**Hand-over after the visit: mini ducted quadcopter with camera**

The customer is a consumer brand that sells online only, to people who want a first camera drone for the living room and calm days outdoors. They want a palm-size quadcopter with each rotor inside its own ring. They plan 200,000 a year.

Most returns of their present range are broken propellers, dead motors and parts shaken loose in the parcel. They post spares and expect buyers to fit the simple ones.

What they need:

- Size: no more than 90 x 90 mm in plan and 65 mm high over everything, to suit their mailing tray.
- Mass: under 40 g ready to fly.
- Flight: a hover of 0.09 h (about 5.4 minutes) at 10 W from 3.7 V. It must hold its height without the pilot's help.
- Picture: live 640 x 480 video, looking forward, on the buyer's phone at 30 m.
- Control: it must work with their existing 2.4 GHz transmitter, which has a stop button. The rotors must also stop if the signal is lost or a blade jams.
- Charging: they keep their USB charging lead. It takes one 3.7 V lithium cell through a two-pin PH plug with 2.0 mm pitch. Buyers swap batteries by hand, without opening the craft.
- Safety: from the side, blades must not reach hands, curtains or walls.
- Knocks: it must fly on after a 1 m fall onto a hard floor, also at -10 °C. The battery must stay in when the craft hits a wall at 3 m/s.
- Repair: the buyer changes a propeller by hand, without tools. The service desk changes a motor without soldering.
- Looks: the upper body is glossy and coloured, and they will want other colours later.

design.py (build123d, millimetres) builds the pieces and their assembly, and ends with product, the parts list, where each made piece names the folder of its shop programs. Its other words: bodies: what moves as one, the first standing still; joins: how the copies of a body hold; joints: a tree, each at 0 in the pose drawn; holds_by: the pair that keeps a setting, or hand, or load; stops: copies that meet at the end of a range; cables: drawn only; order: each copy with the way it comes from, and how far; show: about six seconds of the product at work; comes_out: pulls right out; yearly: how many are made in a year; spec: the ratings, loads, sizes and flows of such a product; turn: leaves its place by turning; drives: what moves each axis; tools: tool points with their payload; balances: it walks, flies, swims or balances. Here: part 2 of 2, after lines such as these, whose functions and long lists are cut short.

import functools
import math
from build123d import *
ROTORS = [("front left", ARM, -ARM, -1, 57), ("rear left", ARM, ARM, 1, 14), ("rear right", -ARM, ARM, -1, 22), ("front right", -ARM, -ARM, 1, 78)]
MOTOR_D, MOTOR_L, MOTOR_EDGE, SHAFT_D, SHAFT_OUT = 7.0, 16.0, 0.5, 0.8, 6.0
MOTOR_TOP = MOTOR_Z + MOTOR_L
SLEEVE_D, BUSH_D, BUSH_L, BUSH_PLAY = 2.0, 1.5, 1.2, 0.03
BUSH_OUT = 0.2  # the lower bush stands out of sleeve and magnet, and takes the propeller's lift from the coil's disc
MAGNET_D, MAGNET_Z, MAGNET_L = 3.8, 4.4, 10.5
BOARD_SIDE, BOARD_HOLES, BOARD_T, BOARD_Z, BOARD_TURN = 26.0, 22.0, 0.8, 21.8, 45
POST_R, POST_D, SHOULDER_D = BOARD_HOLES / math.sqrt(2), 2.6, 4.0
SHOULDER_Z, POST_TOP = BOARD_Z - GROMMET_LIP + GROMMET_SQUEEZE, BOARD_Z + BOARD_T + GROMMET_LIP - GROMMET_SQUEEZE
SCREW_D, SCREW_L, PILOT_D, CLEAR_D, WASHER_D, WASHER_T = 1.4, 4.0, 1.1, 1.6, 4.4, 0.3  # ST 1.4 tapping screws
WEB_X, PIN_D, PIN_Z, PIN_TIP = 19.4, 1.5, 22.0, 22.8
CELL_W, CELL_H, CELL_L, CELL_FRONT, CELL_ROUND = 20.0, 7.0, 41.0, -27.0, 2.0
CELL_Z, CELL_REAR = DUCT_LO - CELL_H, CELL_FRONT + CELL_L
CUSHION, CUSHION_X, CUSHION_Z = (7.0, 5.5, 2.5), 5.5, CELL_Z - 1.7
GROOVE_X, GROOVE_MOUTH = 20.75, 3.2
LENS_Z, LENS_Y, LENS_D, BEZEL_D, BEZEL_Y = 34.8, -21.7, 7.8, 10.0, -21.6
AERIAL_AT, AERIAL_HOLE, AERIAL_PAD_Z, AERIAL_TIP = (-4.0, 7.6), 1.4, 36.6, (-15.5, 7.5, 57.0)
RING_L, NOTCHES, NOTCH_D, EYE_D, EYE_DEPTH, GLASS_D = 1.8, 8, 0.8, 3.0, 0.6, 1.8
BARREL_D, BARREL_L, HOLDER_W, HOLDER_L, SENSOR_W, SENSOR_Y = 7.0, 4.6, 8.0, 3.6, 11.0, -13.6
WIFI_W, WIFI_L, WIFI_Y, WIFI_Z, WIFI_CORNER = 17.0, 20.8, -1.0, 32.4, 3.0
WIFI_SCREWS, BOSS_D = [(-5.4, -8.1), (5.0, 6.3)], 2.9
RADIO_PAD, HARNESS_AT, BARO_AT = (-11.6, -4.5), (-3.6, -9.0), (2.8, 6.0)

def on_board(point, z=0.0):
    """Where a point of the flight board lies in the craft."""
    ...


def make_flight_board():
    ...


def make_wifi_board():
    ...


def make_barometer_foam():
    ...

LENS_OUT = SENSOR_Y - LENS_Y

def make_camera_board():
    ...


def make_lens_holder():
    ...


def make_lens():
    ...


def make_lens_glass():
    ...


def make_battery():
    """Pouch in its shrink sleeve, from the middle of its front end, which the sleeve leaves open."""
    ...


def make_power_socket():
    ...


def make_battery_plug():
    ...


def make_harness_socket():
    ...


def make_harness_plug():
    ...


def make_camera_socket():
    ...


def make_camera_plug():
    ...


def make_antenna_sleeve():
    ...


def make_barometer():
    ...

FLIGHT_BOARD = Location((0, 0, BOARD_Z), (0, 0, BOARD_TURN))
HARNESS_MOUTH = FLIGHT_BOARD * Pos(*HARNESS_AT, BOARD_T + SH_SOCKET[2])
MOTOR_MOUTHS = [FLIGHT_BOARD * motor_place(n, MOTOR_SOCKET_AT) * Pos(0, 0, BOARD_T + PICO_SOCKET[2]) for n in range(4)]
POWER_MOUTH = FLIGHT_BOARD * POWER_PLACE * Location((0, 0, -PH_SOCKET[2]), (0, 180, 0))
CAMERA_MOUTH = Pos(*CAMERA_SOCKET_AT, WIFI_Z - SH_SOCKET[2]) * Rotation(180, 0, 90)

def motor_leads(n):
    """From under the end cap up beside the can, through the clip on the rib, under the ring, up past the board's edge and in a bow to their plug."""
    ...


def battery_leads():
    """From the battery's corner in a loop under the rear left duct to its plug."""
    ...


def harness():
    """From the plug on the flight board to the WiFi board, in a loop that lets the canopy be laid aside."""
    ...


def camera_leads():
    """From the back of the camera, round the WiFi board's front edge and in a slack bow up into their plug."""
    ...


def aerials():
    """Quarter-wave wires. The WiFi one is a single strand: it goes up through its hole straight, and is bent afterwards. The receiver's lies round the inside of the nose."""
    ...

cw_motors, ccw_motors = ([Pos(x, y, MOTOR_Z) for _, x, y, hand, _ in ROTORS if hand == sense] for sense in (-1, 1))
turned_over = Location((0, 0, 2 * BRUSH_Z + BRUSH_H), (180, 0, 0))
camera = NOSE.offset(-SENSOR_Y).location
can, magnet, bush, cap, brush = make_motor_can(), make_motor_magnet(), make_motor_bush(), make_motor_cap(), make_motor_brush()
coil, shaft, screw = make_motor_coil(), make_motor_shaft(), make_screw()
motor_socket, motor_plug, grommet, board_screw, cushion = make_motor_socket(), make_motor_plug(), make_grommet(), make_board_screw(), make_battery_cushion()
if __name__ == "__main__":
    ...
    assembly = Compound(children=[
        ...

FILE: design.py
        *[place * Rotation(0, 0, turn) * turned_over * brush for place in cw_motors for turn in (0, 180)],  # Motor brush
        *[place * coil for place in cw_motors],  # Motor coil
        *[place * shaft for place in cw_motors],  # Motor shaft
        *[place * can for place in ccw_motors],  # Motor can CCW
        *[place * Pos(0, 0, MAGNET_Z) * magnet for place in ccw_motors],  # Motor magnet CCW
        *[place * Pos(0, 0, z) * bush for place in ccw_motors for z in (MAGNET_Z - BUSH_OUT, MOTOR_L - BUSH_L)],  # Motor bush CCW
        *[place * cap for place in ccw_motors],  # Motor cap CCW
        *[place * Rotation(0, 0, turn) * brush for place in ccw_motors for turn in (0, 180)],  # Motor brush CCW
        *[place * coil for place in ccw_motors],  # Motor coil CCW
        *[place * shaft for place in ccw_motors],  # Motor shaft CCW
        FLIGHT_BOARD * make_flight_board(),  # Flight board-1
        Location(on_board(BARO_AT, BOARD_T), (0, 0, BOARD_TURN)) * make_barometer(),  # Barometer-1
        Location(on_board(BARO_AT, BOARD_T), (0, 0, BOARD_TURN)) * make_barometer_foam(),  # Barometer foam-1
        HARNESS_MOUTH * make_harness_socket(),  # Harness socket-1
        HARNESS_MOUTH * make_harness_plug(),  # Harness plug-1
        *[place * motor_socket for place in MOTOR_MOUTHS],  # Motor socket
        *[place * motor_plug for place in MOTOR_MOUTHS],  # Motor plug
        *[Pos(0, 0, BOARD_Z) * place * grommet for place in PolarLocations(POST_R, 4)],  # Grommet
        *[Pos(0, 0, POST_TOP) * place * board_screw for place in PolarLocations(POST_R, 4)],  # Board screw
        Pos(0, 0, WIFI_Z) * make_wifi_board(),  # WiFi board-1
        *[Location((x, y, WIFI_Z), (180, 0, 0)) * screw for x, y in WIFI_SCREWS],  # Screw
        Pos(*AERIAL_AT, WIFI_Z + BOARD_T) * make_antenna_sleeve(),  # Antenna sleeve-1
        CAMERA_MOUTH * make_camera_socket(),  # Camera socket-1
        CAMERA_MOUTH * make_camera_plug(),  # Camera plug-1
        camera * make_camera_board(),  # Camera board-1
        camera * make_lens_holder(),  # Lens holder-1
        camera * make_lens(),  # Lens-1
        camera * make_lens_glass(),  # Lens glass-1
        *[Pos(side * CUSHION_X, 0, CUSHION_Z) * cushion for side in (1, -1)],  # Battery cushion
        Pos(0, CELL_FRONT, CELL_Z + CELL_H / 2) * make_battery(),  # Battery-1
        POWER_MOUTH * make_power_socket(),  # Power socket-1
        POWER_MOUTH * make_battery_plug(),  # Battery plug-1
    ])

MOTOR = "coreless DC motor 716, 7 x 16 mm, 0.8 mm shaft, 3.7 V 1.6 A, 17000 rpm a volt, N35H magnet"
MOTORS = {"": f"{MOTOR}, clockwise, red and blue leads", " CCW": f"{MOTOR}, anticlockwise, white and black leads"}
# part, material, finish, grams
MOTOR_PARTS = [
    ("can", "steel", "nickel", 1.45),
    ("magnet", "neodymium", "nickel", 0.65),
    ("bush", "sintered bronze", "bronze", 0.01),
    ("cap", "PA6", "black plastic", 0.07),
    ("brush", "phosphor bronze", "bronze", 0.002),
    ("coil", "copper", "copper", 0.8),
    ("shaft", "stainless steel 420", "stainless steel", 0.08),
]
CAMERA = "USB camera module 640 x 480, 3.3 V 0.2 W, with M7 lens"
CAMERA_PARTS = ["Camera board-1", "Lens holder-1", "Lens-1", "Lens glass-1"]
NAMES = {n: name for n, (name, *_) in enumerate(ROTORS, 1)}
PROPELLER = {n: f"Propeller {'CCW' if ROTORS[n - 1][3] > 0 else 'CW'}-{(n + 1) // 2}" for n in NAMES}


def motor(part, n):
    """The copies of one part in motor n; it has two bushes and two brushes."""
    name, k = f"Motor {part}{' CCW' if ROTORS[n - 1][3] > 0 else ''}", (n + 1) // 2
    return [f"{name}-{copy}" for copy in ((2 * k - 1, 2 * k) if part in ("bush", "brush") else (k,))]


def each(piece):
    """The four copies of a piece that the flight board has at each corner or for each motor."""
    return [f"{piece}-{n}" for n in NAMES]


def rotor_turns(*turns):
    """Turns of each rotor, in its own sense."""
    return {f"{name} rotor": 360 * count * hand for (name, _, _, hand, _), count in zip(ROTORS, turns)}


product = {
    "name": "DM104S mini ducted camera quadcopter",
    "yearly": 200000,
    "pieces": {
        "Frame": {"folder": "frame", "material": "PP", "finish": "#1c1c1e plastic"},  # an impact copolymer of PP, which bears a crash in the cold
        "Canopy": {"folder": "canopy", "material": "ABS", "finish": "#c20f1e paint"},
        "Propeller CW": {"folder": "propeller_cw", "material": "PA6", "finish": "#232325 plastic"},
        "Propeller CCW": {"folder": "propeller_ccw", "material": "PA6", "finish": "#232325 plastic"},
        "Flight board": {"folder": "flight_board", "material": "FR4", "finish": "black"},
        "WiFi board": {"folder": "wifi_board", "material": "FR4", "finish": "green"},
        "Barometer foam": {"folder": "barometer_foam", "material": "foam", "finish": "dark grey foam"},
        "Battery cushion": {"folder": "battery_cushion", "material": "foam", "finish": "black foam"},
        **{f"Motor {part}{hand}": {"bought": name, "material": material, "finish": finish, "grams": grams} for hand, name in MOTORS.items() for part, material, finish, grams in MOTOR_PARTS},
        "Motor plug": {"bought": "Molex PicoBlade plug 51021-0200, 2 pins, 2 A, on the motor's leads", "material": "PA6", "finish": "white plastic", "grams": 0.04},
        "Motor socket": {"bought": "Molex PicoBlade socket 53047-0210, 2 pins", "material": "PA6", "finish": "white plastic", "grams": 0.06},
        "Camera board": {"bought": CAMERA, "material": "FR4", "finish": "green plastic", "grams": 0.3},
        "Lens holder": {"bought": CAMERA, "material": "PC", "finish": "black plastic", "grams": 0.1,
                        "threads": [{"male": False, "d": BARREL_D, "pitch": 0.35, "from": [0, 0, 0], "to": [0, 0, HOLDER_L]}]},
        "Lens": {"bought": CAMERA, "material": "PC", "finish": "black plastic", "grams": 0.3,
                 "threads": [{"male": True, "d": BARREL_D, "pitch": 0.35, "from": [0, 0, LENS_OUT - RING_L - BARREL_L], "to": [0, 0, LENS_OUT - RING_L]}]},
        "Lens glass": {"bought": CAMERA, "material": "acrylic", "finish": "#4a4270 plastic", "grams": 0.02},
        "Battery": {"bought": "LiPo battery 702041, 3.7 V 350 mAh 25C, with 10 A protection board and thermistor", "finish": "#1478dc plastic", "grams": 9.9},  # the thermistor acts on that board
        "Battery plug": {"bought": "JST PH 2.0 plug, 2 pins, on the battery's lead", "material": "PA6", "finish": "white plastic", "grams": 0.15},
        "Power socket": {"bought": "PH 2.0 socket B2B-PH-K, 2 solid pins, through-hole", "material": "PA6", "finish": "white plastic", "grams": 0.2},
        "Harness socket": {"bought": "JST SH socket BM03B-SRSS-TB, 3 pins", "material": "PA6", "finish": "white plastic", "grams": 0.1},
        "Harness plug": {"bought": "JST SH plug SHR-03V-S, 3 pins", "material": "PA6", "finish": "white plastic", "grams": 0.05},
        "Barometer": {"bought": "pressure sensor BMP280, 1.8 to 3.6 V", "finish": "nickel", "grams": 0.01},
        "Camera socket": {"bought": "JST SH socket BM04B-SRSS-TB, 4 pins", "material": "PA6", "finish": "white plastic", "grams": 0.12},
        "Camera plug": {"bought": "JST SH plug SHR-04V-S, 4 pins, on the camera's leads", "material": "PA6", "finish": "white plastic", "grams": 0.06},
        "Antenna sleeve": {"bought": "silicone sleeving 1.6 x 0.8, 6 long", "material": "silicone", "finish": "black rubber", "grams": 0.01},
        "Grommet": {"bought": "damping grommet 4.6 x 2.6 x 3, for a 3.6 hole in 0.8 board, 40 Shore A", "material": "silicone", "finish": "black rubber", "grams": 0.03},
        "Board screw": {"bought": "washer-head tapping screw ST 1.4 x 4, cross recess", "material": "steel", "finish": "zinc steel", "grams": 0.11,
                        "threads": [{"male": True, "d": SCREW_D, "pitch": -0.45, "from": [0, 0, 0], "to": [0, 0, -SCREW_L]}]},
        "Screw": {"bought": "TAPPING 1.4x4"},
    },
    "bodies": {"frame": ["Frame-1"], "battery": ["Battery-1"], **{f"{name} propeller": [PROPELLER[n], *motor("shaft", n), *motor("coil", n)] for n, name in NAMES.items()}},
    "joins": [
        *[[*motor("can", n), "Frame-1", "press"] for n in NAMES],  # and caught by the socket's barb
        *[[*motor("shaft", n), PROPELLER[n], "press"] for n in NAMES],
        ["Canopy-1", "Frame-1", "snap"],
        ["Antenna sleeve-1", "Canopy-1", "press"],
        ["Camera board-1", "Canopy-1", "glue"],
        ["Lens holder-1", "Camera board-1", "glue"],
        ["Lens glass-1", "Lens-1", "glue"],
        ["Barometer-1", "Flight board-1", "solder"],
        ["Barometer foam-1", "Flight board-1", "glue"],  # by two edges, beside the sensor, which dents it by a quarter and whose port stays open
        *[[copy, "Flight board-1", "solder"] for copy in ("Harness socket-1", "Power socket-1", *each("Motor socket"))],
        ["Camera socket-1", "WiFi board-1", "solder"],
        # each plug is held by its contacts and friction lock
        ["Harness plug-1", "Harness socket-1", "press"],
        ["Battery plug-1", "Power socket-1", "press"],
        ["Camera plug-1", "Camera socket-1", "press"],
        *[[f"Motor plug-{n}", f"Motor socket-{n}", "press"] for n in NAMES],
        *[[f"Battery cushion-{n}", "Frame-1", "press"] for n in (1, 2)],
    ],
    "joints": [
        *[{"name": f"{name} rotor", "type": "hinge", "on": "frame", "moves": f"{name} propeller", "at": [x, y, MOTOR_TOP], "axis": [0, 0, 1]} for name, x, y, _, _ in ROTORS],
        {"name": "battery change", "type": "slide", "on": "frame", "moves": "battery", "at": [0, 0, CELL_Z + CELL_H / 2], "axis": [0, -1, 0], "range": [0, CELL_L],
         "comes_out": True, "holds_by": ["Battery cushion-1", "Battery-1"]},
    ],
    "stops": [{"joint": "battery change", "at": 0, "between": ["Battery-1", "Frame-1"]}],
    # Direct drive, open loop. Full throttle: 40000 rpm, 0.8 mN m and about 16 g of thrust a rotor, 1.8 times the weight in all. Hover: 30000 rpm, 0.44 mN m.
    # The peak takes 2.7 A through the winding, at which the controller limits each motor; with all four there, at 60 % pulse width in a spin-up, the battery gives 6.9 A.
    "drives": [{"joint": f"{name} rotor", "by": motor("can", n) + motor("shaft", n), "rated": 0.0008, "peak": 0.0015, "speed": 40000 * 6, "brake": False} for n, name in NAMES.items()],
    "tools": [{"on": "Lens-1", "at": [0, LENS_Y, LENS_Z], "payload_kg": 0}],  # the camera is its only load
    "balances": True,
    # Rails
    #   VBAT   the battery, 3.7 V, about 2.7 A in a hover: lead, PH 2.0 plug, socket J1 on the flight board
    #          The controller adds up the four shunts and keeps the draw under 7 A, within the cell's 8.75 A and below its protection's 10 A; after two seconds, under 4.5 A.
    #          JST rates the PH plug at 2 A. Craft of this kind run it at up to 4.5 A on solid pins, and so does this one: 0.15 W in a hover, 0.4 W in a long climb.
    #          It could overheat beside the cell, so a plug and socket rated for 7 A must replace it before release; they are not drawn yet.
    #   +3V0   flight board U5, 3.0 V, 30 mA: controller U1, inertial sensor U2, receiver U3, barometer U4, lights D5 and D6
    #   +3V3   WiFi board, fed through the harness (J6): step-up converter U3 keeps 3.65 V down to 2.4 V in, and regulator U2 makes 3.3 V and 500 mA of it.
    #          Full throttle on a low cell leaves the converter 2.7 V. Loads: WiFi chip U1 (340 mA as it sends, 160 mA in the mean) and the camera (J2, four leads, 60 mA).
    #          Its receiver alone still heats it, so at 85 C it suspends the camera and sleeps until it is back at 70 C. That spares the canopy's bosses; the transmitter's link stays.
    #   The craft has no charging input: the battery is taken out and charged by a lead with its own charger.
    # Motors   front left Q1 and J2, rear left Q2 and J3, rear right Q3 and J4, front right Q4 and J5: 5.7 A MOSFETs with flywheel diodes, two leads and a keyed plug each
    #          Shunts R12 to R15 report each motor's current to the controller.
    # Stop     the transmitter's stop button, a lost signal, a flat battery or a jammed rotor (0.2 s at the current limit) drops all four gates,
    #          which pull-downs hold low in reset; the plug is the main switch
    "cables": [*[lead for n in range(4) for lead in motor_leads(n)], *battery_leads(), *harness(), *camera_leads(), *aerials()],
    "order": [
        {"put": ["Frame-1"]},
        {"put": ["Battery cushion-1", "Battery cushion-2"], "path": [[0, 0, 2], [0, -30, 0]]},
        # each motor's plug goes ahead of it through the collar and out of the window, then up between the bars of the bay
        *[{"put": [copy for part, *_ in MOTOR_PARTS for copy in motor(part, n)], "from": [0, 0, 1], "travel": 25} for n in NAMES],
        {"group": "flight controller", "steps": [
            {"put": ["Flight board-1"]},
            {"put": ["Harness socket-1", "Barometer-1", *each("Motor socket")], "from": [0, 0, 1], "travel": 8},
            {"put": ["Power socket-1"], "from": [0, 0, -1], "travel": 8},
            {"put": each("Grommet"), "from": [0, 0, 1], "travel": 8},
            {"put": ["Barometer foam-1"], "from": [0, 0, 1], "travel": 8},
        ]},
        {"put": ["@flight controller"], "from": [0, 0, 1], "travel": 15},
        {"put": each("Board screw"), "from": [0, 0, 1], "travel": 12},
        {"put": each("Motor plug"), "from": [0, 0, 1], "travel": 8},
        {"put": list(PROPELLER.values()), "from": [0, 0, 1], "travel": 10},
        # antenna and harness are soldered to the WiFi board while it lies on the bench, and the sleeve is pushed down the antenna
        {"group": "video sender", "steps": [
            {"put": ["WiFi board-1"]},
            {"put": ["Camera socket-1"], "from": [0, 0, -1], "travel": 8},
            {"put": ["Antenna sleeve-1"], "from": [0, 0, 1], "travel": 28},
        ]},
        {"group": "camera canopy", "steps": [
            {"put": ["Canopy-1"]},
            {"put": CAMERA_PARTS, "path": [[0, 2.5, 0], [0, 0, -25]]},
            {"put": ["@video sender"], "from": [0, 0, -1], "travel": 35},
            {"put": ["Screw-1", "Screw-2"], "from": [0, 0, -1], "travel": 20},
            {"put": ["Camera plug-1"], "from": [0, 0, -1], "travel": 15},
        ]},
        # the harness is plugged in with the canopy held beside the frame
        {"put": ["Harness plug-1"], "from": [0, 0, 1], "travel": 8},
        # hooked on the right pin, then swung down over the left one
        {"put": ["@camera canopy"], "turn": {"at": [-GROOVE_X, 0, PIN_Z], "axis": [0, 1, 0], "angle": -10}, "path": [[-2.6, 0, 0], [0, 0, 15]]},
        {"put": ["Battery-1"], "from": [0, -1, 0], "travel": 56},
        {"put": ["Battery plug-1"], "from": [0, 0, -1], "travel": 8},
    ],
    "show": [
        {"light": True, "seconds": 0.5},
        {"move": rotor_turns(1, 1, 1, 1), "seconds": 1},  # arming
        {"move": rotor_turns(4, 4, 4, 4), "seconds": 1.5, "steady": True},  # climb
        {"move": rotor_turns(6, 7, 7, 6), "seconds": 1.5, "steady": True},  # forward: the rear pair runs faster
        {"move": rotor_turns(9, 9, 10, 8), "seconds": 1.5, "steady": True},  # yaw: one diagonal runs faster
    ],
    "spec": {"size": [80, 80, 42], "grams": 35, "volts": 3.7, "watts": 10, "run_hours": 0.09},
}
